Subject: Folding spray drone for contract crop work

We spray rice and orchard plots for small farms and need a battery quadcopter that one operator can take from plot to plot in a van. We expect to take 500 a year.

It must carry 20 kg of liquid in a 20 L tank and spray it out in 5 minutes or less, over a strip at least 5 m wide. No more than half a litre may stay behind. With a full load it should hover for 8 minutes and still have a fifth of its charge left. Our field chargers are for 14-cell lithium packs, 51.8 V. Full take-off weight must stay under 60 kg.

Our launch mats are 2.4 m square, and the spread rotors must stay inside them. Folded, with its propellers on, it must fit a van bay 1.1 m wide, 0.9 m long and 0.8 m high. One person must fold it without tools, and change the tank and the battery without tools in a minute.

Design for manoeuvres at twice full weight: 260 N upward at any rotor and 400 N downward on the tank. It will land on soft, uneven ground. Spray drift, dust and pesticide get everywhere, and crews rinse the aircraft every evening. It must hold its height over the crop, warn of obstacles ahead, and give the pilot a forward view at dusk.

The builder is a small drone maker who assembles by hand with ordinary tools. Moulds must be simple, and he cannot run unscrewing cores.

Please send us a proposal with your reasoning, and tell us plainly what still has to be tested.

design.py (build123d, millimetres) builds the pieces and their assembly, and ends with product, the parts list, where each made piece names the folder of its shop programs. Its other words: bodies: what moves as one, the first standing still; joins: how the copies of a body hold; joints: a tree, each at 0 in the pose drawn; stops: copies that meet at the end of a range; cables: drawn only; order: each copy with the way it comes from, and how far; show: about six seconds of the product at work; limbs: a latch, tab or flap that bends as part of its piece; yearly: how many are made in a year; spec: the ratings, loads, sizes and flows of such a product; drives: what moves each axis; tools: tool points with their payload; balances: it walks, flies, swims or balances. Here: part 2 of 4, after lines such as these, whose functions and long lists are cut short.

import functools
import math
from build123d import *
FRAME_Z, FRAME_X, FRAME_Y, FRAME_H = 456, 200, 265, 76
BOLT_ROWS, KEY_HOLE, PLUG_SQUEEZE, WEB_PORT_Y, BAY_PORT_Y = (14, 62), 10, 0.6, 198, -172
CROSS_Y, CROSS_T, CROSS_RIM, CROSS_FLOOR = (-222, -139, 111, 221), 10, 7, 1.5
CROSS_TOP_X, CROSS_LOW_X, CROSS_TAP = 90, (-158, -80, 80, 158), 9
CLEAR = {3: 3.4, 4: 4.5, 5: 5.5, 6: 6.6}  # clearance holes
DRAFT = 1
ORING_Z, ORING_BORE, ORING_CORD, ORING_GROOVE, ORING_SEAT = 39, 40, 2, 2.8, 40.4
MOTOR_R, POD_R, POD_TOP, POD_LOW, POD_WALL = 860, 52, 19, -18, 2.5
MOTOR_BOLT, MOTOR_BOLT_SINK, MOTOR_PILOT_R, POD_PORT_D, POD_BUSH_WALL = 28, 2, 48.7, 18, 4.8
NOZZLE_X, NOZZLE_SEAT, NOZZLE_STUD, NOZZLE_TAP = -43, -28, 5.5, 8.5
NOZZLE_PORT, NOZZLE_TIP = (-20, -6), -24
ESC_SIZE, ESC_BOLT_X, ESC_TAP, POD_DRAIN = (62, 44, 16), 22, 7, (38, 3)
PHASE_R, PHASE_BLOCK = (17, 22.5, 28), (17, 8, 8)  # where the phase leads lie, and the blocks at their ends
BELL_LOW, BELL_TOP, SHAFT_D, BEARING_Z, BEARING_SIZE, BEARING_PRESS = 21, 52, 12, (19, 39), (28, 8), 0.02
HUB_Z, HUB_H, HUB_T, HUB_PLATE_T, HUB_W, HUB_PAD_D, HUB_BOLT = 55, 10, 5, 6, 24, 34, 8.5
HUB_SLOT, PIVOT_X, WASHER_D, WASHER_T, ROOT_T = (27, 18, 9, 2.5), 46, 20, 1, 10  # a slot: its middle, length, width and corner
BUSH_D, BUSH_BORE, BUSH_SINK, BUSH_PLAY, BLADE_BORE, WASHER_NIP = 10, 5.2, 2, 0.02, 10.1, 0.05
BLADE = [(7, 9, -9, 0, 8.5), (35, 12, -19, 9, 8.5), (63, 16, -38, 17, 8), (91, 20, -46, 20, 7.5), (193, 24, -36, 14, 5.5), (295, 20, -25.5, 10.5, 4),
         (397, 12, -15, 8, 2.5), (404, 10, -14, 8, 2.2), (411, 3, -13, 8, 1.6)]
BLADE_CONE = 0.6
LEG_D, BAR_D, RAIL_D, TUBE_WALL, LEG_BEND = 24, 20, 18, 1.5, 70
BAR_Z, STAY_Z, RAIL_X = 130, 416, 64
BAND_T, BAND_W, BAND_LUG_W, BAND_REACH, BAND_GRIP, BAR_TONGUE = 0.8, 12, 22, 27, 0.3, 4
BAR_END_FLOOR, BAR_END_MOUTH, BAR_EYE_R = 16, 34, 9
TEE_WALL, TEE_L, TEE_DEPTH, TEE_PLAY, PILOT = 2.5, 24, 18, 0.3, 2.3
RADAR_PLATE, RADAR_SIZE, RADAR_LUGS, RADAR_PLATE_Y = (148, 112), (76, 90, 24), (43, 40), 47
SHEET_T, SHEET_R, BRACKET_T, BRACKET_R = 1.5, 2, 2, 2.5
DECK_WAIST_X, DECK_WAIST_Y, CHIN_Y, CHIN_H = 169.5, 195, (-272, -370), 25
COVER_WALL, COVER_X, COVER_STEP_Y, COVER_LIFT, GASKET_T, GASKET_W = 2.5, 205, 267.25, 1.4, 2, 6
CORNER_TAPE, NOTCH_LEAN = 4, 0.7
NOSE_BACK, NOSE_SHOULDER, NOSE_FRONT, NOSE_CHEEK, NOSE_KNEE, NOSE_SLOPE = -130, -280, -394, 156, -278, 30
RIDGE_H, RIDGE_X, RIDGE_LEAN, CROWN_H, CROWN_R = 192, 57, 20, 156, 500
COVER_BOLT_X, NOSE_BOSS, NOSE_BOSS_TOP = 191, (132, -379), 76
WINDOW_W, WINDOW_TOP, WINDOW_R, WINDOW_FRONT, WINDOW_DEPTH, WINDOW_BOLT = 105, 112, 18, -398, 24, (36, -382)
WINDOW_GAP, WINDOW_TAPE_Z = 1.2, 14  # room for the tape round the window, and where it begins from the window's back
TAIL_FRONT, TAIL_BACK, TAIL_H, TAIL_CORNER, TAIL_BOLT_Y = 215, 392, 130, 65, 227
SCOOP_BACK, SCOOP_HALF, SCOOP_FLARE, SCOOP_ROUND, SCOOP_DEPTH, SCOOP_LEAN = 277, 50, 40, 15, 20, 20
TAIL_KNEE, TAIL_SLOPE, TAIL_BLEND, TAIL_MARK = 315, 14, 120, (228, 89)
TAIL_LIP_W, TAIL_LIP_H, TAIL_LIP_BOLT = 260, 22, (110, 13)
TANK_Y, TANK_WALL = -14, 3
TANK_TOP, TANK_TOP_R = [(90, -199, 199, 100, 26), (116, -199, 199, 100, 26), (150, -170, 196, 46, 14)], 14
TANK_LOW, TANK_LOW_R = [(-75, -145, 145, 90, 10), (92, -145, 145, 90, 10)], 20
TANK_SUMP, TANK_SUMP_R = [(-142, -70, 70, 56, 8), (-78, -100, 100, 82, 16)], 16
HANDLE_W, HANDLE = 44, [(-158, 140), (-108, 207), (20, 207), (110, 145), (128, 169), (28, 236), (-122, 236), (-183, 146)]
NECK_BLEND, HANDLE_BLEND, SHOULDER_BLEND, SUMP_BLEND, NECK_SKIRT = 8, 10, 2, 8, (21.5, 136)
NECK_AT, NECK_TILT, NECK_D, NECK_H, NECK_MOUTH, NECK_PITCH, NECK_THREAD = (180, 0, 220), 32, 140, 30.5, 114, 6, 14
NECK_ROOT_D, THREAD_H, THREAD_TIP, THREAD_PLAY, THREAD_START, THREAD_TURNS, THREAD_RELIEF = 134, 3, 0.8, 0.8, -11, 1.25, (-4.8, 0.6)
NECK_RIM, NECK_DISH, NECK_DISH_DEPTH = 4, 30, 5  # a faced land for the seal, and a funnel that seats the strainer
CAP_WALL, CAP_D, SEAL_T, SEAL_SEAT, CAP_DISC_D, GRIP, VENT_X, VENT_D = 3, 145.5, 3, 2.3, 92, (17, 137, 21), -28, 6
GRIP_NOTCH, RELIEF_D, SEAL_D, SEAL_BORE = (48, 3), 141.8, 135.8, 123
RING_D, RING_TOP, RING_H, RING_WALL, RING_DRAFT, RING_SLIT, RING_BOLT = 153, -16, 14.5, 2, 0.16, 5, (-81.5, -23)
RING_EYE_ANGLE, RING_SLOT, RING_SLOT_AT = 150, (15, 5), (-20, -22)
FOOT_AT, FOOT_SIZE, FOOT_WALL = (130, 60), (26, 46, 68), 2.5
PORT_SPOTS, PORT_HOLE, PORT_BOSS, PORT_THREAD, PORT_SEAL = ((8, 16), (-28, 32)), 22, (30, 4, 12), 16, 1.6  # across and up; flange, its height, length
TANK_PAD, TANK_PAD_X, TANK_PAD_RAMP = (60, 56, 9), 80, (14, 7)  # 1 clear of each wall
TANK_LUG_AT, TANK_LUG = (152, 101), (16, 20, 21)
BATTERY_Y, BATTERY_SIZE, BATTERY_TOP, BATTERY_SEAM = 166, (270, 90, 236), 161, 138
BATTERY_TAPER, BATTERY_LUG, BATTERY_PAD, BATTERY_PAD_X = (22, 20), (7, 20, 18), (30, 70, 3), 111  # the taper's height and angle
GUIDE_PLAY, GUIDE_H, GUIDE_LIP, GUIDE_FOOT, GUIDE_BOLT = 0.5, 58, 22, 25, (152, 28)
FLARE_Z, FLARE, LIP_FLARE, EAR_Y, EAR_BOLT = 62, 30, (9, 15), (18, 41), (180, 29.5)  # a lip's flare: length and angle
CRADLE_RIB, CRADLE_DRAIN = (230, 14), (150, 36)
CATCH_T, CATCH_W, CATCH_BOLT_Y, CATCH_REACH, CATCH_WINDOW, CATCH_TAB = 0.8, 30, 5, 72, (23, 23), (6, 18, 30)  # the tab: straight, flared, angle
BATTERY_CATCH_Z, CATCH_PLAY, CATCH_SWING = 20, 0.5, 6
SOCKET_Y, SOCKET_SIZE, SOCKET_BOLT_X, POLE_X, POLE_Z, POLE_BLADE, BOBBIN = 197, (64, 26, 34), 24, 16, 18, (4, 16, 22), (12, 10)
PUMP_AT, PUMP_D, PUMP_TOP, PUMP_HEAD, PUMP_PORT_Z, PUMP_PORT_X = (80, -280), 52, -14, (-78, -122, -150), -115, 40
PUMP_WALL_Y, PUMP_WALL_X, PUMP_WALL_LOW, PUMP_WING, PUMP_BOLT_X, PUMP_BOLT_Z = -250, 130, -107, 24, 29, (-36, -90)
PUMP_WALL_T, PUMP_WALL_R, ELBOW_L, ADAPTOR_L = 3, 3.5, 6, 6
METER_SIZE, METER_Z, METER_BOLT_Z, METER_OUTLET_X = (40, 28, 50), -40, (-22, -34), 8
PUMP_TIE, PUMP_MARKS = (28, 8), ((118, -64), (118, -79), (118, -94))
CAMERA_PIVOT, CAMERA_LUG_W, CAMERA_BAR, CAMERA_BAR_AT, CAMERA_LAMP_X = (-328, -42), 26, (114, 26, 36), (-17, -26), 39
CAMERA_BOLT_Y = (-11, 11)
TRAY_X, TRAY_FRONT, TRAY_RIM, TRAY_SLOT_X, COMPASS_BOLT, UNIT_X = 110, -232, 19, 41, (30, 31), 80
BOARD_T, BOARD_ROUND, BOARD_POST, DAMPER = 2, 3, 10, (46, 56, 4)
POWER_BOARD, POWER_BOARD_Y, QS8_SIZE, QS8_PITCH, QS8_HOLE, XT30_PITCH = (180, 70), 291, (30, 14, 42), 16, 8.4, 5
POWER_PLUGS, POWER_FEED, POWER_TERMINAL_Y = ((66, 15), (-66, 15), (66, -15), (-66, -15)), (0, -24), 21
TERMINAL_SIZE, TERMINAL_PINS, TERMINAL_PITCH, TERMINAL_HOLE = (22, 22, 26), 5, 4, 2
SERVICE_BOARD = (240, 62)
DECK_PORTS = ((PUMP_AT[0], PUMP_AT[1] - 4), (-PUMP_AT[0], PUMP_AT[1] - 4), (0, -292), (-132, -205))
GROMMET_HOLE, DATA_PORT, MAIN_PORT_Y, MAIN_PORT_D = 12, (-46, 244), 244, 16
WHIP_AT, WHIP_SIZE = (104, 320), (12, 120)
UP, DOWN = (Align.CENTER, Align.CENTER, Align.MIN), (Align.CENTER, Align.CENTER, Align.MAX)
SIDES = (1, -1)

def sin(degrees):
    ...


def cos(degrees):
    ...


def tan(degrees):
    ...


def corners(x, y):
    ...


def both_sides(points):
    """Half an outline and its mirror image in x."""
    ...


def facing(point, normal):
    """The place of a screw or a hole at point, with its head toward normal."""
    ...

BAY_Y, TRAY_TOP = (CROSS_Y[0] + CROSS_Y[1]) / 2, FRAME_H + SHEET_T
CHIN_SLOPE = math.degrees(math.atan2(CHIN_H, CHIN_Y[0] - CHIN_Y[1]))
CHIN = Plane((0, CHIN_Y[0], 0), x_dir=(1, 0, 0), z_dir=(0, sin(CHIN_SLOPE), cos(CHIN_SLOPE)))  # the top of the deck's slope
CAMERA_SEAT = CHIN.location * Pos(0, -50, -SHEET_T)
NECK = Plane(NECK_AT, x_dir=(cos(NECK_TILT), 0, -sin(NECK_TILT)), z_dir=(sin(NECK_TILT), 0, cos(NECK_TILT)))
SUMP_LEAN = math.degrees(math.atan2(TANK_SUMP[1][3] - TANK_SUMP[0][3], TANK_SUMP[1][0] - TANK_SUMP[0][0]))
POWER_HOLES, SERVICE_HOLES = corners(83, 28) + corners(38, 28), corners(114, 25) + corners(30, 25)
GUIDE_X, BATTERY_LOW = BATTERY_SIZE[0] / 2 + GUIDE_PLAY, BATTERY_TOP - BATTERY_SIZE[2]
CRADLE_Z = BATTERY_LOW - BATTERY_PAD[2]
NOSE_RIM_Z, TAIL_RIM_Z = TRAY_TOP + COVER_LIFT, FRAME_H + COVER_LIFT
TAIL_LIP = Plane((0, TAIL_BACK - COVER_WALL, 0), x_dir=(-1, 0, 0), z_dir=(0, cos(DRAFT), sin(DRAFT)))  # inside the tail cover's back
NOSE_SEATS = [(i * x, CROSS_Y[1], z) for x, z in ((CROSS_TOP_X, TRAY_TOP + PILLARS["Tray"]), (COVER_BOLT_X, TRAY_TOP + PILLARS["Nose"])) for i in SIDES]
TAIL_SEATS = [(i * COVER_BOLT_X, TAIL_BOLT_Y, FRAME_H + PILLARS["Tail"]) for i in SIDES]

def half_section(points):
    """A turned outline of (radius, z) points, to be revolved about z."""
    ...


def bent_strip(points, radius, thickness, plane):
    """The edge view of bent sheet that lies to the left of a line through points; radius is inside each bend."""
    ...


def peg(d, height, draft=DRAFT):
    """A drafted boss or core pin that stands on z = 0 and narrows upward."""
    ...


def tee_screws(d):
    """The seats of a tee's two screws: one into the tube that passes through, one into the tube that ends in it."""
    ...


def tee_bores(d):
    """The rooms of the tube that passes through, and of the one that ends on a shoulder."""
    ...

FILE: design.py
def tee(d):
    """A ring along y for a tube of diameter d, and a socket along x for an 18 mm tube."""
    floor = d / 2 + TEE_WALL
    with BuildPart() as part:
        Cylinder(floor, TEE_L, rotation=(90, 0, 0))
        with BuildSketch(Plane.YZ):
            Circle(RAIL_D / 2 + TEE_WALL)
        extrude(amount=floor + TEE_DEPTH)
        with Locations(*[Pos(seat) * Pos(Z=-3) for seat in tee_screws(d)]):
            add(peg(8, 3, 10))
        add(tee_bores(d), mode=Mode.SUBTRACT)
        with Locations(*tee_screws(d)):
            Hole(1.6, 5)
    return part.part


def make_rail_tee():
    return tee(BAR_D)


def make_leg_tee():
    return tee(LEG_D)


def make_bar_end():
    """An eye for the leg clamp's bolt, with a socket along x that is bonded on the crossbar."""
    with BuildPart() as part:
        with BuildSketch():
            r = BAR_D / 2 + TEE_WALL
            Polygon((BAR_END_FLOOR - 2.5, 0), (BAR_END_FLOOR - 2, r - 1.5), (BAR_END_FLOOR, r), (BAR_END_MOUTH, r), (BAR_END_MOUTH, 0), align=None)
        revolve(axis=Axis.X)
        with BuildSketch():
            Circle(BAR_EYE_R)
            Rectangle(BAR_END_FLOOR, 2 * BAR_EYE_R, align=(Align.MIN, Align.CENTER))
        extrude(amount=BAR_TONGUE / 2, both=True)
        with BuildSketch(Plane.YZ.offset(BAR_END_FLOOR)):
            Circle((BAR_D + TEE_PLAY) / 2)
        extrude(amount=BAR_END_MOUTH, mode=Mode.SUBTRACT)
        Hole(2.1)
    return part.part


def make_leg_clamp():
    """A band that is slid on from the leg's end (along z). It is closer than the leg, and grips when one bolt draws its lugs onto the bar end."""
    inner, gap = (LEG_D - BAND_GRIP) / 2, BAR_TONGUE / 2
    outer = inner + BAND_T
    with BuildPart() as part:
        with BuildSketch() as band:
            Circle(outer)
            Rectangle(BAND_REACH + BAND_LUG_W / 2, 2 * (gap + BAND_T), align=(Align.MIN, Align.CENTER))
            Circle(inner, mode=Mode.SUBTRACT)
            Rectangle(60, 2 * gap, align=(Align.MIN, Align.CENTER), mode=Mode.SUBTRACT)
            for y, radius in ((gap + BAND_T, SHEET_R), (gap, SHEET_R + BAND_T)):
                fillet([band.vertices().sort_by_distance((inner + y - gap, i * y))[0] for i in SIDES], radius)
        extrude(amount=BAND_LUG_W / 2, both=True)
        with BuildSketch(Plane.XZ):
            with Locations((BAND_REACH, 0)):
                Circle(BAND_LUG_W / 2 - 0.5)
            Rectangle(2 * BAND_REACH, BAND_W)
        extrude(amount=outer, both=True, mode=Mode.INTERSECT)
        with Locations(facing((BAND_REACH, 0, 0), (0, 1, 0))):
            Hole(2.15)
    return part.part


def make_radar_plate():
    with BuildPart() as part:
        with BuildSketch():
            RectangleRounded(*RADAR_PLATE, 14)
            RectangleRounded(RADAR_SIZE[0] + 1, RADAR_SIZE[1] + 1, 4, mode=Mode.SUBTRACT)
            with Locations(*corners(*RADAR_LUGS), *corners(RAIL_X, RADAR_PLATE_Y)):
                Circle(CLEAR[3] / 2, mode=Mode.SUBTRACT)
        extrude(amount=BRACKET_T)
    return part.part


# ---------------------------------------------------------------- Decks and covers

def nose_plan(inset=0):
    with BuildSketch() as plan:
        Polygon(*both_sides([(NOSE_CHEEK, NOSE_FRONT), (COVER_X, NOSE_SHOULDER), (COVER_X, NOSE_BACK)]), align=None)
        rows = plan.vertices().group_by(Axis.Y)
        fillet(rows[0] + rows[1], 50)
        fillet(rows[2], 6)
        if inset:
            offset(amount=-inset)
    return plan.sketch


def chin_strip(lift, thickness, back):
    """The edge view of the nose deck, or of what lies on it: level, then rising, then level again."""
    shift = lift * tan(CHIN_SLOPE / 2)
    line = [(NOSE_FRONT - 5, CHIN_H + lift), (CHIN_Y[1] + shift, CHIN_H + lift), (CHIN_Y[0] + shift, lift), (back, lift)]
    return bent_strip(line, SHEET_R, thickness, Plane.YZ)


def on_deck(x, y):
    """The place of a hole in the nose deck's upper face."""
    if CHIN_Y[1] < y < CHIN_Y[0]:
        return CHIN.location * Pos(x, (y - CHIN_Y[0]) / cos(CHIN_SLOPE))
    return Pos(x, y, CHIN_H if y < CHIN_Y[1] else 0)


def make_nose_deck():
    back = CROSS_Y[1] + CROSS_T / 2
    holes = {CLEAR[4]: [*((x, y) for x in CROSS_LOW_X for y in CROSS_Y[:2]), *((i * NOSE_BOSS[0], NOSE_BOSS[1]) for i in SIDES)],
             CLEAR[3]: [(i * WINDOW_BOLT[0], WINDOW_BOLT[1]) for i in SIDES], 4.2: [(x, BAY_Y + y) for x, y in SERVICE_HOLES],
             GROMMET_HOLE: DECK_PORTS}
    with BuildPart() as part:
        extrude(chin_strip(-SHEET_T, SHEET_T, back), amount=COVER_X, both=True)
        extrude(nose_plan(), amount=40, both=True, mode=Mode.INTERSECT)
        with Locations(*[(i * (DECK_WAIST_X + 30), 50 - DECK_WAIST_Y) for i in SIDES]):
            Box(60, 100, 10, mode=Mode.SUBTRACT)  # room for the leg sockets
        for d, spots in holes.items():
            with Locations(*[on_deck(*spot) for spot in spots]):
                Hole(d / 2, 3)
        with Locations(*[CAMERA_SEAT * Pos(0, y) for y in CAMERA_BOLT_Y]):
            Hole(CLEAR[3] / 2, 3)
    return part.part


def make_left_nose_tape():
    """Foam tape on the deck, under the nose cover's rim."""
    with BuildPart() as part:
        with BuildSketch():
            add(nose_plan())
            add(nose_plan(GASKET_W), mode=Mode.SUBTRACT)
            with Locations((WINDOW_W / 2 + 1, 0)):
                Rectangle(COVER_X, 900, align=(Align.MIN, Align.CENTER), mode=Mode.INTERSECT)
        extrude(amount=40)
        extrude(chin_strip(0, GASKET_T, -COVER_STEP_Y), amount=COVER_X, both=True, mode=Mode.INTERSECT)
    return part.part


def make_right_nose_tape():
    with BuildPart() as part:
        add(make_left_nose_tape())
        mirror(about=Plane.YZ, mode=Mode.REPLACE)
    return part.part


def make_nose_top_tape():
    """Foam tape on the tray's rim, where the nose cover steps over the frame."""
    with BuildPart() as part:
        with BuildSketch():
            add(nose_plan())
            add(nose_plan(GASKET_W), mode=Mode.SUBTRACT)
            Rectangle(3 * COVER_X, 2 * FRAME_Y, mode=Mode.INTERSECT)
        extrude(amount=GASKET_T)
    return part.part


def make_tail_top_tape():
    with BuildPart() as part:
        with BuildSketch():
            for inset, mode in ((0.5, Mode.ADD), (0.5 + GASKET_W, Mode.SUBTRACT)):
                with Locations((0, TAIL_BACK)):
                    RectangleRounded(2 * (COVER_X - inset), 2 * (TAIL_BACK - TAIL_FRONT - inset), 3, mode=mode)
            Rectangle(3 * COVER_X, 2 * FRAME_Y, mode=Mode.INTERSECT)
        extrude(amount=GASKET_T)
    return part.part


def make_corner_tape():
    """Foam tape on a root block's heel, against the upright edge of a cover's step."""
    with BuildPart() as part:
        Box(GASKET_W, FRAME_H - GASKET_T, CORNER_TAPE, align=UP)
    return part.part


def roof_drop(y, radius, inset):
    """How far the nose's roof has fallen at y, over a knee of that radius; inset is square to the roof."""
    run, r = NOSE_KNEE + radius * tan(NOSE_SLOPE / 2) - y, radius - inset
    if run <= 0:
        return inset
    if run < r * sin(NOSE_SLOPE):
        return radius - math.sqrt(r * r - run * run)
    return (NOSE_KNEE - y) * tan(NOSE_SLOPE) + inset / cos(NOSE_SLOPE)


def roof_section(y, inset):
    """Across the nose at y: crowned shoulders, and a ridge blended into them."""
    top, crown = RIDGE_H - roof_drop(y, 35, inset) + max(NOSE_KNEE - y, 0) / 25, CROWN_H - roof_drop(y, 90, inset)
    x, edge = RIDGE_X - inset / cos(RIDGE_LEAN) + inset * tan(RIDGE_LEAN), COVER_X + 10
    eaves = crown - edge**2 / 2 / CROWN_R
    with BuildSketch(Plane.XZ.offset(-y)) as section:
        with BuildLine():
            ThreePointArc((-edge, eaves), (0, crown), (edge, eaves))
            Polyline((edge, eaves), (edge, -20), (-edge, -20), (-edge, eaves))
        make_face()
        Polygon(*both_sides([(x + 70 * tan(RIDGE_LEAN), top - 70), (x, top)]), align=None)
        peaks = section.vertices().sort_by(Axis.Y)
        fillet(peaks[-2:], 22 - inset)
        fillet(peaks[-4:-2], 16 + inset)
    return section.sketch


@functools.cache
def nose_body(inset=0):
    """The nose as a solid that stands on z = 0; with an inset, the room inside it."""
    with BuildPart() as body:
        extrude(nose_plan(inset), amount=RIDGE_H + 10, taper=DRAFT)
        loft([roof_section(y, inset) for y in range(NOSE_BACK + 5, NOSE_FRONT - 12, -10)], mode=Mode.INTERSECT)
        walls = [f for f in body.faces() if f.bounding_box().min.Z < 1]
        fillet([e for f in walls for e in f.edges() if e.bounding_box().min.Z > 20], 4.5 - inset)
    return body.part


def window_outline(grow=0):
    """The window's edge, from the deck up; it leans in by the nose cover's draft."""
    half, high = WINDOW_W / 2 + grow, WINDOW_TOP + grow
    with BuildSketch() as outline:
        Polygon(*both_sides([(half, CHIN_H - grow), (half - (high - CHIN_H) * tan(DRAFT), high)]), align=None)
        fillet(outline.vertices().group_by(Axis.Y)[-1], WINDOW_R + grow)
    return outline.sketch


def cover_bosses(seats):
    """Bosses that hang from a cover's roof onto its standoffs."""
    return [Pos(x, y, z + 12) * Rot(X=180) * peg(12, 12) for x, y, z in seats]


def cover_wells(seats):
    """The wells for the heads of a cover's screws, with their holes."""
    return [Pos(x, y, z + COVER_WALL) * well for x, y, z in seats for well in (peg(6.6, 14, -DRAFT), Rot(X=180) * peg(CLEAR[3], COVER_WALL))]


@functools.cache
def nose_room():
    """What the nose cover's core fills: the inside, less the bosses."""
    with BuildPart() as room:
        add(nose_body(COVER_WALL))
        add(cover_bosses(NOSE_SEATS), mode=Mode.SUBTRACT)
        for i in SIDES:  # the front bosses, each tied to the wall by a rib
            with Locations((i * NOSE_BOSS[0], NOSE_BOSS[1], CHIN_H)):
                add(peg(10, 60, -0.5), mode=Mode.SUBTRACT)
            with BuildSketch(Plane.XY.offset(CHIN_H + 5)):
                with Locations((i * NOSE_BOSS[0], NOSE_BOSS[1])):
                    Rectangle(1.2, 16, align=(Align.CENTER, Align.MAX))
            extrude(amount=55, taper=-0.5, mode=Mode.SUBTRACT)
        with Locations(*[(i * NOSE_BOSS[0], NOSE_BOSS[1], CHIN_H) for i in SIDES]):
            add(peg(5, NOSE_BOSS_TOP - CHIN_H, 0.5))  # for an M4 insert
    return room.part


def nose_notches(margin=10):
    """What is cut from the nose cover's rim: the chin, the step over the frame, and the window."""
    shift, front, back = COVER_LIFT * tan(CHIN_SLOPE / 2), NOSE_FRONT - margin, NOSE_BACK + margin
    with BuildPart() as notches:
        with BuildSketch(Plane.YZ):
            Polygon((front, -margin), (back, -margin), (back, NOSE_RIM_Z), (-COVER_STEP_Y, NOSE_RIM_Z), (-COVER_STEP_Y - NOTCH_LEAN, COVER_LIFT),
                    (CHIN_Y[0] + shift, COVER_LIFT), (CHIN_Y[1] + shift, CHIN_H + COVER_LIFT), (front, CHIN_H + COVER_LIFT), align=None)
        extrude(amount=COVER_X + margin, both=True)
        with Locations(*[(i * NOSE_BOSS[0], NOSE_BOSS[1], CHIN_H) for i in SIDES]):
            Cylinder(6, 5, align=UP, mode=Mode.SUBTRACT)  # the bosses reach down to the deck
        extrude(Plane.XZ.offset(-NOSE_FRONT - 8) * window_outline(WINDOW_GAP), amount=margin + 8)
    return notches.part


def make_nose_cover():
    with BuildPart() as part:
        add(nose_body())
        add(nose_room(), mode=Mode.SUBTRACT)
        add(nose_notches(), mode=Mode.SUBTRACT)
        add(cover_wells(NOSE_SEATS), mode=Mode.SUBTRACT)
    return part.part


def window_body(inset=0):
    """The window as a solid, its face toward +z and its open back on z = 0."""
    with BuildPart() as body:
        extrude(window_outline(-inset), amount=WINDOW_DEPTH - inset, taper=0.5)
        chamfer(body.edges().group_by(Axis.Z)[-1].filter_by(lambda e: e.center().Y > CHIN_H + 10), 4 - inset * 0.6)
    return body.part


def window_blank():
    with BuildPart() as part:
        add(window_body())
        add(window_body(COVER_WALL), mode=Mode.SUBTRACT)
    return part.part


def make_radar_window():
    with BuildPart() as part:
        add(window_blank())
        with Locations(*[facing((i * WINDOW_BOLT[0], CHIN_H, WINDOW_FRONT + WINDOW_DEPTH - WINDOW_BOLT[1]), (0, -1, 0)) for i in SIDES]):
            Hole(CLEAR[3] / 2, 4)
    return part.part

def make_window_tape():
    """Foam tape over the window's sides and top; the notch in the nose cover wedges down on it."""
    with BuildPart() as part:
        extrude(window_outline(GASKET_T), amount=WINDOW_DEPTH, taper=0.5)
        add(window_body(), mode=Mode.SUBTRACT)
        with Locations((0, CHIN_H + 0.2, WINDOW_TAPE_Z)):
            Box(2 * WINDOW_W, WINDOW_TOP, GASKET_W, align=(Align.CENTER, Align.MIN, Align.MIN), mode=Mode.INTERSECT)
    return part.part


def tail_plan(inset=0):
    with BuildSketch() as plan:
        with Locations((0, (TAIL_FRONT + TAIL_BACK) / 2)):
            Rectangle(2 * (COVER_X - inset), TAIL_BACK - TAIL_FRONT - 2 * inset)
        fillet(plan.vertices().group_by(Axis.Y)[-1], TAIL_CORNER - inset)
    return plan.sketch


def scoop_floor(grow):
    """Room in the tail's roof for the fingers, behind the battery's handle."""
    back, half, reach = SCOOP_BACK + grow, SCOOP_HALF + grow * tan(45 - SCOOP_FLARE / 2), SCOOP_BACK - TAIL_FRONT + 10
    with BuildSketch() as floor:
        Polygon(*both_sides([(half + reach * tan(SCOOP_FLARE), back - reach), (half, back)]), align=None)
        fillet(floor.vertices().group_by(Axis.Y)[-1], SCOOP_ROUND + grow)
    return floor.sketch


@functools.cache
def tail_body(inset=0):
    """The tail as a solid that stands on z = 0, its roof falling away behind a knee; with an inset, the room inside it."""
    top, knee = TAIL_H - inset, TAIL_KNEE - inset * tan(TAIL_SLOPE / 2)
    with BuildPart() as body:
        extrude(tail_plan(inset), amount=TAIL_H + 10, taper=DRAFT)
        with BuildSketch(Plane.YZ) as profile:
            Polygon((0, 0), (knee + 100, 0), (knee + 100, top - 100 * tan(TAIL_SLOPE)), (knee, top), (0, top), align=None)
            fillet(profile.vertices().sort_by_distance((knee, top))[0], TAIL_BLEND - inset)
        extrude(amount=COVER_X + 10, both=True, mode=Mode.INTERSECT)
        walls = [f for f in body.faces() if f.bounding_box().min.Z < 1]
        eaves = [e for f in walls for e in f.edges() if e.bounding_box().min.Z > 20]
        fillet([*eaves, *body.edges().filter_by(lambda e: 20 < e.center().Z < top - 20).group_by(Axis.Y)[0]], 4 - inset)
        extrude(Pos(Z=top - SCOOP_DEPTH) * scoop_floor(inset * tan(45 - SCOOP_LEAN / 2)), amount=SCOOP_DEPTH + 5, dir=(0, 0, 1), taper=-SCOOP_LEAN, mode=Mode.SUBTRACT)
    return body.part


@functools.cache
def tail_room():
    with BuildPart() as room:
        add(tail_body(COVER_WALL))
        add(cover_bosses(TAIL_SEATS), mode=Mode.SUBTRACT)
    return room.part


def tail_notches(margin=10):
    front, back = TAIL_FRONT - margin, TAIL_BACK + margin
    with BuildPart() as notches:
        with BuildSketch(Plane.YZ):
            Polygon((front, -margin), (back, -margin), (back, COVER_LIFT), (COVER_STEP_Y + NOTCH_LEAN, COVER_LIFT), (COVER_STEP_Y, TAIL_RIM_Z), (front, TAIL_RIM_Z), align=None)
        extrude(amount=COVER_X + margin, both=True)
    return notches.part


TAIL_LIP_BOLTS = [TAIL_LIP.location * Pos(i * TAIL_LIP_BOLT[0], TAIL_LIP_BOLT[1]) for i in SIDES]
TAIL_MARKS = [facing((i * (COVER_X - TAIL_MARK[1] * tan(DRAFT)), *TAIL_MARK), (i, 0, 0)) for i in SIDES]


def make_tail_cover():
    with BuildPart() as part:
        add(tail_body())
        add(tail_room(), mode=Mode.SUBTRACT)
        add(tail_notches(), mode=Mode.SUBTRACT)
        add(cover_wells(TAIL_SEATS), mode=Mode.SUBTRACT)
        with Locations(*TAIL_LIP_BOLTS):
            Hole(CLEAR[3] / 2, 4)
        with Locations(*TAIL_MARKS):
            Hole(1.5, 1)
    return part.part


def make_tail_deck():
    """The floor of the tail, with a lip for the cover's back; the battery passes through it."""
    front, lip = CROSS_Y[2] - CROSS_T / 2, TAIL_LIP.origin.Y
    holes = {CLEAR[4]: [*((x, y) for x in CROSS_LOW_X for y in CROSS_Y[2:]), *((x, BATTERY_Y + y) for x, y in corners(*GUIDE_BOLT))],
             4.2: [(x, POWER_BOARD_Y + y) for x, y in POWER_HOLES], MAIN_PORT_D: [(i * POLE_X, MAIN_PORT_Y) for i in SIDES], GROMMET_HOLE: [DATA_PORT],
             CLEAR[6]: [(i * WHIP_AT[0], WHIP_AT[1]) for i in SIDES]}
    with BuildPart() as part:
        with BuildSketch(Plane.XY.offset(-SHEET_T)) as plan:
            Polygon(*both_sides([(DECK_WAIST_X, front), (DECK_WAIST_X, DECK_WAIST_Y), (COVER_X, DECK_WAIST_Y), (COVER_X, TAIL_BACK), (TAIL_LIP_W / 2 + 2, TAIL_BACK),
                                 (TAIL_LIP_W / 2 + 2, lip - 6)]), align=None)
            fillet(plan.vertices().filter_by(lambda v: abs(v.X) > DECK_WAIST_X - 1 and v.Y < TAIL_FRONT), 4)
            fillet(plan.vertices().filter_by(lambda v: abs(v.X) > DECK_WAIST_X and v.Y > TAIL_FRONT), TAIL_CORNER)
            with Locations((0, BATTERY_Y)):
                RectangleRounded(BATTERY_SIZE[0] + 6, BATTERY_SIZE[1] + 6, 4, mode=Mode.SUBTRACT)
            for d, spots in holes.items():
                with Locations(*spots):
                    Circle(d / 2, mode=Mode.SUBTRACT)
        extrude(amount=SHEET_T)
        line = [(lip - 8, -SHEET_T), (lip + SHEET_T * tan(DRAFT), -SHEET_T), (lip - TAIL_LIP_H * tan(DRAFT), TAIL_LIP_H)]
        extrude(bent_strip(line, SHEET_R, SHEET_T, Plane.YZ), amount=TAIL_LIP_W / 2, both=True)
        with Locations(*TAIL_LIP_BOLTS):
            Hole(2.1, 3)
    return part.part


def make_tail_gasket():
    """One of two foam corners under the tail cover's rim; the other is turned over."""
    with BuildPart() as part:
        with BuildSketch():
            add(tail_plan())
            add(tail_plan(GASKET_W), mode=Mode.SUBTRACT)
            with Locations((TAIL_LIP_W / 2 + 4, COVER_STEP_Y + 2)):
                Rectangle(COVER_X, TAIL_BACK, align=(Align.MIN, Align.MIN), mode=Mode.INTERSECT)
        extrude(amount=GASKET_T / 2, both=True)
    return part.part


# ---------------------------------------------------------------- Tank

def pillow(rows, radius):
    """A solid through eight-cornered rows, grown by a radius that rounds all its edges."""
    points = [(x, i * y, z) for z, x0, x1, half, corner in rows for i in SIDES
              for x, y in ((x0, half - corner), (x0 + corner, half), (x1 - corner, half), (x1, half - corner))]
    with BuildPart() as body:
        ConvexPolyhedron(points)
        offset(amount=radius)
    return body.part


def tank_handle(inset):
    with BuildPart() as handle:
        with BuildSketch(Plane.XZ) as side:
            Polygon(*HANDLE, align=None)
            levels = side.vertices().group_by(Axis.Y)
            fillet(levels[-1], 30)
            fillet(levels[-2], 12)
            if inset:
                offset(amount=-inset, kind=Kind.INTERSECTION)
        extrude(amount=HANDLE_W / 2 - inset, both=True)
        fillet([e for f in handle.faces().filter_by(Plane.XZ) for e in f.edges() if e.center().Z > 160 and e.center().X < 100], 10 - inset)
    return handle.part


def dish_z(r, inset=0):
    """The height of the funnel in the neck's top at a radius."""
    return (r - NECK_ROOT_D / 2 + NECK_RIM) * tan(NECK_DISH) - inset / cos(NECK_DISH)


def neck_thread(start, turns, play=0):
    """The ridge of the filler's 60 degree thread; with play on the radius, its groove in the cap."""
    crest, root, tip = NECK_ROOT_D / 2 + THREAD_H + play, NECK_ROOT_D / 2 - 0.3, THREAD_TIP / 2
    foot = tip + (crest - root) * tan(30)
    with BuildPart() as ridge:
        with BuildLine():
            Helix(NECK_PITCH, turns * NECK_PITCH, root, center=(0, 0, start))
        sweep(half_section([(root, start - foot), (crest, start - tip), (crest, start + tip), (root, start + foot)]), is_frenet=True)
    return ridge.part


def tank_neck(inset):
    r, top, floor, (flare, deep) = NECK_D / 2 - inset, NECK_ROOT_D / 2 - inset, -NECK_DISH_DEPTH - inset, NECK_SKIRT
    rim = [(top, dish_z(top, inset) - 1.8), (top - 1.5, dish_z(top - 1.5, inset))] if inset else [(top, -0.5), (top - 0.5, 0), (top - NECK_RIM, 0)]
    step = [(r, RING_TOP - inset / 2), (top, RING_TOP + 2 - inset / 2)]
    with BuildPart() as neck:
        section = half_section([(0, floor), (0, -deep), (r + flare, -deep), (r + RING_DRAFT, -NECK_H), *step, *rim, (r + (floor - dish_z(r, inset)) / tan(NECK_DISH), floor)])
        revolve(NECK * Rot(Z=20) * section, Axis(NECK.origin, NECK.z_dir))
        split(bisect_by=Plane.XY.offset(TANK_TOP[0][0] + 10))
        if not inset:
            add(NECK * Rot(Z=15) * neck_thread(THREAD_START + NECK_PITCH * 15 / 360, THREAD_TURNS))  # it starts clear of the parting line
    return neck.part


@functools.cache
def tank_body(inset=0):
    """The tank as a solid; with an inset, what it holds (20 L). Its shoulders rest on the side members."""
    limbs = [(tank_neck(inset), NECK_BLEND), (tank_handle(inset), HANDLE_BLEND),
             (pillow(TANK_LOW, TANK_LOW_R - inset), SHOULDER_BLEND), (pillow(TANK_SUMP, TANK_SUMP_R - inset), SUMP_BLEND)]
    with BuildPart() as body:
        add(pillow(TANK_TOP, TANK_TOP_R - inset))
        for limb, blend in limbs:
            before = body.part
            add(limb)
            fillet(new_edges(before, limb, combined=body.part), blend + inset)
    return body.part


TANK_PORTS = [Pos(x, -TANK_SUMP[0][3], TANK_SUMP[0][0]) * Rot(X=90 + SUMP_LEAN) * Pos(0, rise, TANK_SUMP_R) for x, rise in PORT_SPOTS]


def make_tank():
    with BuildPart() as part:
        add(tank_body())
        add(tank_body(TANK_WALL), mode=Mode.SUBTRACT)
        with Locations(NECK):
            Hole(NECK_MOUTH / 2, 10)
        with Locations(*TANK_PORTS):
            Hole(PORT_HOLE / 2, 6)
    return part.part


def foot_body(inset=0):
    with BuildPart() as body:
        with BuildSketch():
            RectangleRounded(FOOT_SIZE[0] - 2 * inset, FOOT_SIZE[1] - 2 * inset, 8 - inset)
        extrude(amount=FOOT_SIZE[2] - inset, taper=2)
    return body.part


def make_tank_foot():
    """Hot-plate welded under the tank, which stands on four of them while it is filled."""
    with BuildPart() as part:
        add(foot_body())
        add(foot_body(FOOT_WALL), mode=Mode.SUBTRACT)
    return part.part


def lug_body(inset=0):
    with BuildPart() as body:
        with BuildSketch():
            RectangleRounded(TANK_LUG[0] - 2 * inset, TANK_LUG[1] - 2 * inset, 3.5 - inset)
        extrude(amount=TANK_LUG[2] - inset, taper=0.5)
    return body.part


def make_tank_lug():
    """Hot-plate welded on the tank's back. The catch snaps over it; with the tank turned round, it lands on the nose and keeps the tank out."""
    with BuildPart() as part:
        add(lug_body())
        add(lug_body(FOOT_WALL), mode=Mode.SUBTRACT)
    return part.part


def cap_body(inset=0):
    """The cap as a solid, from the neck's rim; with an inset, the room under it."""
    top, low, bore = SEAL_SEAT + CAP_WALL - inset, -NECK_THREAD, NECK_ROOT_D / 2 + THREAD_PLAY
    rim = [(bore + 0.08, low), (bore - 0.08, top)] if inset else [(CAP_D / 2, low), (CAP_D / 2 - 0.2, top - 1.5), (CAP_D / 2 - 1.7, top)]
    half, floor = (GRIP_NOTCH[0] + inset) / 2, top + GRIP[2] - GRIP_NOTCH[1]
    with BuildPart() as body:
        revolve(half_section([(0, low), *rim, (CAP_DISC_D / 2 - inset / 2, top), (CAP_DISC_D / 2 - 2 - inset / 2, top + 2), (0, top + 2)]), Axis.Z)
        with BuildSketch(Plane.XY.offset(top)):
            Rectangle(GRIP[0] - 1.8 * inset, GRIP[1] - 1.8 * inset)
        extrude(amount=GRIP[2], taper=5)
        chamfer(body.edges().group_by(Axis.Z)[-1].filter_by(Axis.X), 11 - inset * 0.6)
        with BuildSketch(Plane.YZ):
            Polygon(*both_sides([(half, floor), (half + 8, floor + 2 * GRIP_NOTCH[1])]), align=None)
        extrude(amount=GRIP[0], both=True, mode=Mode.SUBTRACT)
    return body.part


def make_filler_cap():
    """The grip bar is hollow. The thread, 140 x 6, is coarse and loose enough for a neck that is 1% off, and ends in a run-out groove."""
    low, high = THREAD_RELIEF
    with BuildPart() as part:
        add(cap_body())
        add(cap_body(CAP_WALL), mode=Mode.SUBTRACT)
        revolve(half_section([(0, low), (RELIEF_D / 2, low), (RELIEF_D / 2, high), (0, high)]), Axis.Z, mode=Mode.SUBTRACT)
        for turn, share in ((-1, 1), (0, 1), (1, 0.45)):
            add(neck_thread(THREAD_START + turn * NECK_PITCH, share, THREAD_PLAY), mode=Mode.SUBTRACT)
        with Locations((VENT_X, 0)):
            Hole(VENT_D / 2)
    return part.part


def neck_ring_groove():
    with BuildPart() as groove:
        inner, outer, low, high = NECK_D / 2 + RING_WALL, RING_D / 2 - RING_WALL, RING_TOP - RING_H, RING_TOP - RING_WALL
        revolve(half_section([(inner - 0.3, low), (outer + 0.3, low), (outer - 0.2, high), (inner + 0.2, high)]), Axis.Z)
        with BuildSketch(Plane.XY.offset(low)):
            with Locations((0, -RING_D / 2)):
                Rectangle(RING_SLIT + 7, 30)
        extrude(amount=RING_H, taper=-DRAFT, mode=Mode.SUBTRACT)
    return groove.part


@functools.cache
def neck_ring_blank():
    low = RING_TOP - RING_H
    with BuildPart() as part:
        revolve(half_section([(NECK_D / 2 + RING_DRAFT, low), (RING_D / 2, low), (RING_D / 2 - 0.4, RING_TOP), (NECK_D / 2, RING_TOP)]), Axis.Z)
        with BuildSketch(Plane.XY.offset(low)):
            with Locations((0, RING_BOLT[0] + 2.5)):
                Rectangle(RING_SLIT + 7, 14)  # the clamp's lugs
            with PolarLocations(RING_D / 2 + 3, 2, start_angle=RING_EYE_ANGLE):
                Rectangle(9, 3.6)  # two ears
        extrude(amount=RING_H, taper=0.5)
        add(neck_ring_groove(), mode=Mode.SUBTRACT)
        with BuildSketch(Plane.XY.offset(low)):
            with Locations((0, -RING_D / 2)):
                Rectangle(RING_SLIT, 30)
        extrude(amount=RING_H, taper=-0.5, mode=Mode.SUBTRACT)
    return part.part


def neck_ring_slot():
    with BuildPart() as slot:
        with BuildSketch(Plane.YZ):
            with Locations(RING_SLOT_AT):
                SlotOverall(*RING_SLOT)
        extrude(amount=-RING_D)
    return slot.part


RING_EYE = Rot(Z=RING_EYE_ANGLE) * facing((RING_D / 2 + 3.5, 0, RING_TOP - 5), (0, 1, 0))


def make_neck_ring():
    """A slit ring that is clamped round the neck: it stiffens the neck under the thread, and has an eye for a tag."""
    with BuildPart() as part:
        add(neck_ring_blank())
        add(neck_ring_slot(), mode=Mode.SUBTRACT)
        with Locations(facing((0, *RING_BOLT), (1, 0, 0))):
            Hole(CLEAR[3] / 2, 10)
        with Locations(RING_EYE):
            Hole(1.5, 3)
    return part.part


def make_cap_seal():
    with BuildPart() as part:
        Cylinder(SEAL_D / 2, SEAL_T, align=DOWN)
        Hole(SEAL_BORE / 2)
    return part.part


def pad(size):
    with BuildPart() as part:
        with BuildSketch():
            RectangleRounded(*size[:2], 4)
        extrude(amount=size[2])
    return part.part


def make_tank_pad():
    """Its ramp leads the tank in."""
    top, thick, (run, fall) = TANK_PAD[1] / 2, TANK_PAD[2], TANK_PAD_RAMP
    with BuildPart() as part:
        with BuildSketch():
            RectangleRounded(*TANK_PAD[:2], 4)
        extrude(amount=thick, taper=DRAFT)
        with BuildSketch(Plane.YZ):
            Polygon((top - run, thick), (top, thick - fall), (top, thick), align=None)
        extrude(amount=TANK_PAD[0], both=True, mode=Mode.SUBTRACT)
    return part.part


def make_damping_pad():
    return pad(DAMPER)


def make_battery_pad():
    return pad(BATTERY_PAD)


# ---------------------------------------------------------------- Battery bay, brackets and trays

def make_battery_guide():
    """A channel round one end of the battery, with a foot, flared lips, and two flared ears that lie on the side member; x = 0 is its inner face."""
    half, t, top, (lip_l, lip_angle) = BATTERY_SIZE[1] / 2 + GUIDE_PLAY, BRACKET_T, FRAME_H + BRACKET_T, LIP_FLARE
    ear = [(EAR_BOLT[0] + 7 - GUIDE_X, top), ((top - FLARE_Z) * tan(FLARE), top), (0, FLARE_Z), (0, GUIDE_H - 4)]
    lip = [(half + lip_l * sin(lip_angle), FLARE_Z + lip_l * cos(lip_angle)), (half, FLARE_Z), (half, GUIDE_H - 4)]
    with BuildPart() as part:
        extrude(bent_strip(ear, BRACKET_R, t, Plane.XZ.offset(-EAR_Y[0])), amount=EAR_Y[1] - EAR_Y[0], dir=(0, 1, 0))
        extrude(bent_strip(lip, BRACKET_R, t, Plane.YZ.offset(-GUIDE_LIP)), amount=GUIDE_LIP - 5, dir=(1, 0, 0))
        mirror(about=Plane.XZ)
        plan = [(-GUIDE_LIP, half), (0, half), (0, -half), (-GUIDE_LIP, -half)]
        extrude(bent_strip(plan, BRACKET_R, t, Plane.XY.offset(t + BRACKET_R + 1)), amount=GUIDE_H - t - BRACKET_R - 1, dir=(0, 0, 1))
        extrude(bent_strip([(0, 12), (0, 0), (GUIDE_FOOT, 0)], BRACKET_R, t, Plane.XZ), amount=half - 6, both=True)
        with Locations(*[(GUIDE_BOLT[0] - GUIDE_X, i * GUIDE_BOLT[1], t) for i in SIDES]):
            Hole(2.7, t)  # for M4 clinch nuts
        with Locations(*[(EAR_BOLT[0] - GUIDE_X, i * EAR_BOLT[1], top) for i in SIDES]):
            Hole(CLEAR[4] / 2, t)
        with Locations(*[facing((t, i * CATCH_BOLT_Y, BATTERY_CATCH_Z), (1, 0, 0)) for i in SIDES]):
            Hole(1.5, t)
    return part.part


def make_battery_cradle():
    """It hangs under the guides and carries the battery and its socket; two ribs stiffen its floor."""
    half, t, end, rib = BATTERY_SIZE[1] / 2, BRACKET_T, GUIDE_X + GUIDE_FOOT, CRADLE_Z - CRADLE_RIB[1]
    with BuildPart() as part:
        extrude(bent_strip(both_sides([(end, -SHEET_T), (GUIDE_X, -SHEET_T), (GUIDE_X, CRADLE_Z)]), BRACKET_R, t, Plane.XZ), amount=half, both=True)
        extrude(bent_strip(both_sides([(half + 6, rib), (half + 6, CRADLE_Z)]), BRACKET_R, t, Plane.YZ), amount=CRADLE_RIB[0] / 2, both=True)
        with BuildSketch(Plane.XY.offset(CRADLE_Z)):
            with Locations((0, -10)):
                RectangleRounded(*CRADLE_DRAIN, 10)
            with Locations(*[(i * SOCKET_BOLT_X, SOCKET_Y - BATTERY_Y) for i in SIDES]):
                Circle(CLEAR[4] / 2)
        extrude(amount=-t, mode=Mode.SUBTRACT)
        with Locations(*[(x, y, -SHEET_T) for x, y in corners(*GUIDE_BOLT)]):
            Hole(CLEAR[4] / 2, t)
    return part.part


def make_battery_catch():
    """One holds the battery and one the tank: its window snaps over a square-topped lug, and lets go only when a thumb pushes the tab 7 aside."""
    straight, flared, angle = CATCH_TAB
    knee = CATCH_REACH + straight
    with BuildPart() as part:
        extrude(bent_strip([(flared * sin(angle), knee + flared * cos(angle)), (0, knee), (0, -7)], 4 * CATCH_T, CATCH_T, Plane.XZ), amount=CATCH_W / 2, both=True)
        with BuildSketch(Plane.YZ):
            with Locations((0, CATCH_REACH - CATCH_WINDOW[1] / 2)):
                RectangleRounded(*CATCH_WINDOW, 1)
            with Locations(*[(i * CATCH_BOLT_Y, 0) for i in SIDES]):
                Circle(1.6)
        extrude(amount=CATCH_T, mode=Mode.SUBTRACT)
    return part.part


PUMP_BOLTS = [(i * PUMP_AT[0] + j * PUMP_BOLT_X, z) for i in SIDES for j in SIDES for z in PUMP_BOLT_Z]


def make_pump_bracket():
    """A wall with two wings, hung from the front cross member by its flange."""
    t, top, wall = PUMP_WALL_T, -SHEET_T, PUMP_WALL_Y
    with BuildPart() as part:
        plan = [(-PUMP_WALL_X, wall + PUMP_WING), (-PUMP_WALL_X, wall), (PUMP_WALL_X, wall), (PUMP_WALL_X, wall + PUMP_WING)]
        extrude(bent_strip(plan, PUMP_WALL_R, t, Plane.XY.offset(PUMP_WALL_LOW)), amount=top - 8 - PUMP_WALL_LOW, dir=(0, 0, 1))
        extrude(bent_strip([(CROSS_Y[0] + 9, top), (wall, top), (wall, top - 12)], PUMP_WALL_R, t, Plane.YZ), amount=PUMP_WALL_X - 10, both=True)
        with BuildSketch(Plane.XZ.offset(-wall)):
            with Locations(*[(i * PUMP_AT[0], sum(PUMP_BOLT_Z) / 2) for i in SIDES]):
                RectangleRounded(38, 64, 6)
            with Locations((0, -72)):
                RectangleRounded(74, 56, 8)
            with Locations(*PUMP_BOLTS, *both_sides(PUMP_MARKS)):
                Circle(CLEAR[4] / 2)
            with Locations(*[(0, z) for z in METER_BOLT_Z]):
                Circle(CLEAR[3] / 2)
        extrude(amount=-t, mode=Mode.SUBTRACT)
        with BuildSketch(Plane.YZ):
            with Locations(*[(wall + 16.5, z) for z in (-34, -80)]):
                SlotOverall(36, 7, rotation=90)
        extrude(amount=PUMP_WALL_X, both=True, mode=Mode.SUBTRACT)
        with Locations(*[(x, CROSS_Y[0], top) for x in CROSS_LOW_X[1:3]]):
            Hole(CLEAR[4] / 2, t)
    return part.part


def make_camera_bracket():
    """A stirrup under the deck's slope; the pivot bolt draws its cheeks onto the camera's lug."""
    half, eye = CAMERA_LUG_W / 2, (CAMERA_SEAT.inverse() * Pos(0, *CAMERA_PIVOT)).position
    with BuildPart() as part:
        outer = half + BRACKET_T
        extrude(bent_strip([(outer, -70), (outer, 0), (-outer, 0), (-outer, -70)], BRACKET_R, BRACKET_T, Plane.XZ), amount=30, both=True)
        with BuildSketch(Plane.YZ):
            with Locations((eye.Y, eye.Z)):
                Circle(8)
            Polygon((-18, 0), (-18, -10), (eye.Y - 8, eye.Z), (eye.Y + 8, eye.Z), (18, -10), (18, 0), align=None)
        extrude(amount=outer, both=True, mode=Mode.INTERSECT)
        with Locations(facing(eye, (1, 0, 0))):
            Hole(2.15)
        with Locations(*[(0, y) for y in CAMERA_BOLT_Y]):
            Hole(CLEAR[3] / 2, BRACKET_T)
    return part.part


def make_electronics_tray():
    """Its rim runs on along the side members, as a level land for the nose cover's tape."""
    rim_x, rim_y = COVER_X - TRAY_RIM, NOSE_BACK - TRAY_RIM
    with BuildPart() as part:
        with BuildSketch() as plan:
            Polygon(*both_sides([(TRAY_X, TRAY_FRONT), (TRAY_X, rim_y), (rim_x, rim_y), (rim_x, -FRAME_Y), (COVER_X, -FRAME_Y), (COVER_X, NOSE_BACK)]), align=None)
            fillet(plan.vertices().filter_by(lambda v: v.Y > 1 - FRAME_Y), 6)
            with Locations(*[(i * TRAY_SLOT_X, BAY_Y) for i in SIDES]):
                SlotOverall(52, 16, rotation=90, mode=Mode.SUBTRACT)
            with Locations(*[(i * CROSS_TOP_X, CROSS_Y[0]) for i in SIDES], *[seat[:2] for seat in NOSE_SEATS]):
                Circle(CLEAR[3] / 2, mode=Mode.SUBTRACT)
            with Locations(*[(x, BAY_Y + y) for x, y in corners(*COMPASS_BOLT)]):
                Circle(2.1, mode=Mode.SUBTRACT)
        extrude(amount=SHEET_T)
    return part.part


def make_compass_plate():
    with BuildPart() as part:
        with BuildSketch():
            RectangleRounded(2 * COMPASS_BOLT[0] + 12, 2 * COMPASS_BOLT[1] + 12, 6)
            with Locations(*corners(*COMPASS_BOLT)):
                Circle(CLEAR[3] / 2, mode=Mode.SUBTRACT)
        extrude(amount=SHEET_T)
    return part.part


def board(size, holes):
    """holes: the places of each diameter."""
    with BuildPart() as part:
        with BuildSketch():
            RectangleRounded(*size, BOARD_ROUND)
            for d, spots in holes.items():
                with Locations(*spots):
                    Circle(d / 2, mode=Mode.SUBTRACT)
        extrude(amount=BOARD_T)
    return part.part


TERMINAL_GRID = [((i - (TERMINAL_PINS - 1) / 2) * TERMINAL_PITCH, (j - (TERMINAL_PINS - 1) / 2) * TERMINAL_PITCH) for i in range(TERMINAL_PINS) for j in range(TERMINAL_PINS)]


def make_power_board():
    pins = [(i * POLE_X + x, POWER_TERMINAL_Y + y) for i in SIDES for x, y in TERMINAL_GRID]
    plugs = [(x + i * QS8_PITCH / 2, y) for x, y in POWER_PLUGS for i in SIDES]
    feed = [(POWER_FEED[0] + i * XT30_PITCH / 2, POWER_FEED[1]) for i in SIDES]
    return board(POWER_BOARD, {3.2: POWER_HOLES, TERMINAL_HOLE: pins, QS8_HOLE: plugs, 1.8: feed})


def make_service_board():
    return board(SERVICE_BOARD, {3.2: SERVICE_HOLES})


# ---------------------------------------------------------------- Standard parts

HEADS = {3: (5.5, 5.7, 1.65, 2.5), 4: (7, 7.6, 2.2, 3), 5: (8.5, 9.5, 2.75, 4), 6: (10, 10.5, 3.3, 5)}  # cap head, button head and its height, key


@functools.cache
def cap_screw(d, length):
    head, _, _, key = HEADS[d]
    with BuildPart() as part:
        revolve(half_section([(0, -length), (0.38 * d, -length), (d / 2, 0.12 * d - length), (d / 2, 0), (head / 2, 0), (head / 2, 0.9 * d), (head / 2 - 0.1 * d, d), (0, d)]), Axis.Z)
        with BuildSketch(Plane.XY.offset(d)):
            RegularPolygon(key / 2, 6, major_radius=False)
        extrude(amount=-0.55 * d, mode=Mode.SUBTRACT)
    return part.part


@functools.cache
def button_screw(d, length):
    _, head, high, key = HEADS[d]
    with BuildPart() as part:
        revolve(half_section([(0, -length), (0.38 * d, -length), (d / 2, 0.12 * d - length), (d / 2, 0), (head / 2, 0), (head / 2, 0.2 * high), (0.4 * head, 0.65 * high), (0.42 * d, high), (0, high)]), Axis.Z)
        with BuildSketch(Plane.XY.offset(high)):
            RegularPolygon(0.4 * key, 6, major_radius=False)
        extrude(amount=-0.6 * high, mode=Mode.SUBTRACT)
    return part.part


def countersunk_screw(d, length, head):
    with BuildPart() as part:
        revolve(half_section([(0, -length), (0.4 * d, -length), (d / 2, 0.1 * d - length), (d / 2, (d - head) / 2), (head / 2, 0), (0, 0)]), Axis.Z)
        with BuildSketch():
            RegularPolygon(0.3 * d, 6, major_radius=False)
        extrude(amount=-0.4 * d, mode=Mode.SUBTRACT)
    return part.part


def tapping_screw(length):
    with BuildPart() as part:
        revolve(half_section([(0, -length), (0.3, -length), (1.45, 2.3 - length), (1.45, 0), (2.75, 0), (2.75, 1.4), (1.8, 2.4), (0, 2.4)]), Axis.Z)
        with Locations((0, 0, 2.4)):
            Box(3, 0.6, 2.6, mode=Mode.SUBTRACT)
            Box(0.6, 3, 2.6, mode=Mode.SUBTRACT)
    return part.part


def ring(bore, outside, height):
    with BuildPart() as part:
        Cylinder(outside / 2, height, align=UP)
        Hole(bore / 2)
    return part.part


@functools.cache
def nut(d, flats, height, collar=0):
    with BuildPart() as part:
        with BuildSketch():
            RegularPolygon(flats / 2, 6, major_radius=False)
        extrude(amount=height)
        if collar:
            Cylinder(0.46 * flats, height + collar, align=UP)
        Hole(d / 2)
    return part.part


def pillar(length):
    """A hexagon standoff with an M3 stud below and an M3 hole above."""
    with BuildPart() as part:
        with BuildSketch():
            RegularPolygon(2.5, 6, major_radius=False)
        extrude(amount=length)
        Cylinder(1.5, 6, align=DOWN)
        with Locations((0, 0, length)):
            Hole(1.5, 9)
    return part.part


def turned(points):
    with BuildPart() as part:
        revolve(half_section(points), Axis.Z)
    return part.part


def dowel(d, length):
    edge = d / 10
    return turned([(0, 0), (d / 2 - edge, 0), (d / 2, edge), (d / 2, length - edge), (d / 2 - edge, length), (0, length)])


def grommet(hole, bore, flange, wall):
    """It sits in a wall from z = 0 down."""
    return turned([(bore / 2, 2), (flange / 2, 2), (flange / 2, 0), (hole / 2, 0), (hole / 2, -wall), (hole / 2 + 1.2, -wall), (hole / 2, -wall - 2), (bore / 2, -wall - 2)])


def make_blanking_plug():
    """It is squeezed in its hole, and seals it."""
    r = (KEY_HOLE + PLUG_SQUEEZE) / 2
    return turned([(0, 0.8), (5.5, 0.8), (6, 0), (r, 0), (r, -3), (r - 0.6, -4), (3, -4), (3, -0.5), (0, -0.5)])

def make_o_ring():
    with BuildPart() as part:
        Torus((ORING_BORE + ORING_CORD) / 2, ORING_CORD / 2)
    return part.part


def make_e_clip():
    with BuildPart() as part:
        add(ring(9, 18.5, 1.1))
        Box(12, 7.6, 4, align=(Align.MIN, Align.CENTER, Align.CENTER), mode=Mode.SUBTRACT)
    return part.part


# ---------------------------------------------------------------- Bought units

def case(size, radius=4):
    with BuildPart() as part:
        with BuildSketch():
            RectangleRounded(*size[:2], radius)
        extrude(amount=size[2])
        chamfer(part.edges().group_by(Axis.Z)[-1], 1.2)
    return part.part


def make_motor_controller():
    with BuildPart() as part:
        add(case(ESC_SIZE))
        with Locations((PHASE_R[1] - 1, -PHASE_BLOCK[1] / 2, ESC_SIZE[2] - 1)):
            Box(*PHASE_BLOCK, align=UP)
        with Locations(*[(i * ESC_BOLT_X, 0, 0) for i in SIDES]):
            Hole(1.5, ESC_TAP)
    return part.part


def make_motor_stator():
    """Base, bearing neck and 36 wound teeth of a 9620 outrunner. Its spigot and flange centre it on the pod and shut the cup."""
    seat, low, high = (BEARING_SIZE[0] - BEARING_PRESS) / 2, BEARING_Z[0] + BEARING_SIZE[1], BEARING_Z[1]
    with BuildPart() as part:
        revolve(half_section([(seat, POD_TOP), (46.5, POD_TOP), (46.5, POD_TOP - 2), (MOTOR_PILOT_R - 0.5, POD_TOP - 2), (MOTOR_PILOT_R, POD_TOP - 1.5), (MOTOR_PILOT_R, POD_TOP),
                              (POD_R - 1, POD_TOP), (POD_R - 1, BELL_LOW - 0.8), (48, BELL_LOW - 0.8), (48, POD_TOP + 6), (18, POD_TOP + 6),
                              (18, 33), (34, 33), (34, 27), (38, 27), (38, 46), (34, 46), (34, 38), (18, 38),
                              (18, high + BEARING_SIZE[1]), (seat, high + BEARING_SIZE[1]), (seat, high), (12.2, high), (12.2, low), (seat, low)]), Axis.Z)
        with Locations((0, 0, 36.5)):
            with PolarLocations(42.5, 36):
                Box(10.5, 5, 20)
        with Locations(Rot(Z=270) * Pos(PHASE_R[1] + 0.5, PHASE_BLOCK[1] / 2, POD_TOP)):
            Box(*PHASE_BLOCK, align=DOWN)
        with Locations(*[(x, y, POD_TOP + 6) for x, y in corners(MOTOR_BOLT, MOTOR_BOLT)]):
            Hole(2, 6)
    return part.part


def make_motor_rotor():
    """The bell with its magnets, and its shaft."""
    r, top, groove = SHAFT_D / 2, BEARING_Z[1] + BEARING_SIZE[1], BEARING_Z[0] - 1.15
    with BuildPart() as part:
        revolve(half_section([(0, 15), (r, 15), (r, groove), (4.5, groove), (4.5, BEARING_Z[0]), (r, BEARING_Z[0]), (r, top), (8, top), (8, top + 0.6), (17, top + 0.6),
                              (19, BELL_TOP - 3), (48.4, BELL_TOP - 3), (48.4, 26), (50, 26), (50, BELL_LOW), (POD_R - 0.5, BELL_LOW), (POD_R - 0.5, BELL_TOP - 5), (POD_R - 1.2, BELL_TOP - 4.5),
                              (POD_R - 0.5, BELL_TOP - 4), (POD_R - 0.5, BELL_TOP - 2.5), (POD_R - 4, BELL_TOP), (HUB_PAD_D / 2 + 1, BELL_TOP), (HUB_PAD_D / 2, HUB_Z), (r - 0.02, HUB_Z),
                              (r - 0.02, HUB_Z + 3.5), (r - 0.5, HUB_Z + 4), (0, HUB_Z + 4)]), Axis.Z)
        with Locations(*[(x, y, HUB_Z) for x, y in corners(HUB_BOLT, HUB_BOLT)]):
            Hole(2, 7)
    return part.part


def aerofoil(x, lead, trail, pitch, thickness):
    chord = lead - trail
    shape = ((1, 0.04), (0.7, 0.38), (0.3, 0.56), (0.06, 0.32), (0, 0), (0.06, -0.26), (0.3, -0.44), (0.7, -0.26), (1, -0.04))
    points = [(lead - chord * u, (lead - chord * u) * tan(pitch) + thickness * w + x * tan(BLADE_CONE)) for u, w in shape]
    points = [Vector(x, y, z) for y, z in points]
    return Face(Wire([Edge.make_spline(points, parameters=[0, 3, 7, 9.4, 10.2, 11, 13.4, 17.4, 20.4]), Edge.make_line(points[-1], points[0])]))


@functools.cache
def make_left_blade():
    """For a rotor that turns to the left, seen from above."""
    with BuildPart() as part:
        for rows in (BLADE[:4], BLADE[3:7], BLADE[6:]):
            loft([aerofoil(*row) for row in rows])
        Cylinder(HUB_W / 2, ROOT_T)
        Hole(BLADE_BORE / 2)
    return part.part


def make_right_blade():
    with BuildPart() as part:
        add(make_left_blade())
        mirror(about=Plane.XZ, mode=Mode.REPLACE)
    return part.part


def make_nozzle():
    """A flat-fan nozzle with a drip stop. It hangs on a solid stud, and its push-in port swivels round the body, in the open."""
    (port_x, port_z), tip = NOZZLE_PORT, NOZZLE_TIP
    with BuildPart() as part:
        revolve(half_section([(0, NOZZLE_STUD), (4, NOZZLE_STUD), (4, 0), (8, 0), (8, -12), (11, -13), (11, -19), (9, -21), (5, -21), (4, tip), (0, tip)]), Axis.Z)
        with Locations(facing((0, 0, port_z), (-1, 0, 0))):
            Cylinder(5.5, -port_x, align=UP)
            Cylinder(2, -port_x, align=UP, mode=Mode.SUBTRACT)
        with Locations(facing((port_x, 0, port_z), (-1, 0, 0))):
            Hole(3.05, 12)
        revolve(half_section([(0, port_z + 2.5), (2.2, port_z + 2.5), (2.2, tip + 6), (0.7, tip + 4), (0.7, tip), (0, tip)]), Axis.Z, mode=Mode.SUBTRACT)
        with Locations((0, 0, tip)):
            Box(1, 10, 2, mode=Mode.SUBTRACT)
    return part.part


def pump_spindle(play=0):
    top, low = PUMP_TOP - 6, PUMP_HEAD[0]
    return turned([(0, top + 3 + play), (3 + play, top + 3 + play), (3 + play, top + 10 * play), (19 + 10 * play, top + 10 * play), (19 + 10 * play, low + 14 - 10 * play), (3 + play, low + 14 - 10 * play),
                   (3 + play, low - 10 - play), (0, low - 10 - play)])


def make_pump_rotor():
    """Rotor, shaft and the eccentric that works the diaphragm."""
    with BuildPart() as part:
        add(pump_spindle())
        with Locations((1.5, 0, PUMP_HEAD[0] - 6)):
            Cylinder(8, 7)
    return part.part


def make_pump_case():
    top, low, end = PUMP_HEAD
    foot = PUMP_WALL_Y - PUMP_AT[1]
    with BuildPart() as part:
        with Locations((0, 0, top)):
            Cylinder(PUMP_D / 2, PUMP_TOP - top, align=UP)
        with BuildSketch(Plane.XY.offset(top)):
            RectangleRounded(47, 48, 7)
        extrude(amount=low - top)
        with BuildSketch(Plane.XY.offset(low)):
            RectangleRounded(37, 36, 5)
        extrude(amount=end - low, taper=3)
        with BuildSketch(Plane.XZ.offset(24)) as face:  # the diaphragm's cover
            Polygon(*both_sides([(17, low + 2), (8, top - 13)]), align=None)
            with Locations((0, top - 7)):
                SlotOverall(34, 9)
        extrude(amount=3)
        with BuildSketch(Plane.XZ.offset(25.5)):
            Polygon(*both_sides([(10, low + 7), (3.5, top - 14)]), align=None)
        extrude(amount=2, mode=Mode.SUBTRACT)
        with Locations(*[(i * PUMP_TIE[0], PUMP_TIE[1], top - 10) for i in SIDES]):  # the tie bolts of its head
            Cylinder(4.8, 22, align=UP)
            Cylinder(3.2, PUMP_TOP - top + 4, align=UP)
            Cylinder(5.5, 5, align=DOWN)
        with Locations((0, foot - 3, sum(PUMP_BOLT_Z) / 2)):
            Box(2 * PUMP_BOLT_X + 10, 6, PUMP_BOLT_Z[0] - PUMP_BOLT_Z[1] + 12)
        with Locations(facing((0, 0, PUMP_PORT_Z), (1, 0, 0))):
            Cylinder(4.8, 2 * PUMP_PORT_X)
            Hole(2.5, PUMP_PORT_X)
        with Locations(*[facing((i * PUMP_BOLT_X, foot, z), (0, 1, 0)) for i in SIDES for z in PUMP_BOLT_Z]):
            Hole(2, 7)
        add(pump_spindle(0.04), mode=Mode.SUBTRACT)
        with Locations((0, 0, top - 6)):
            Cylinder(10.5, 8, mode=Mode.SUBTRACT)
    return part.part
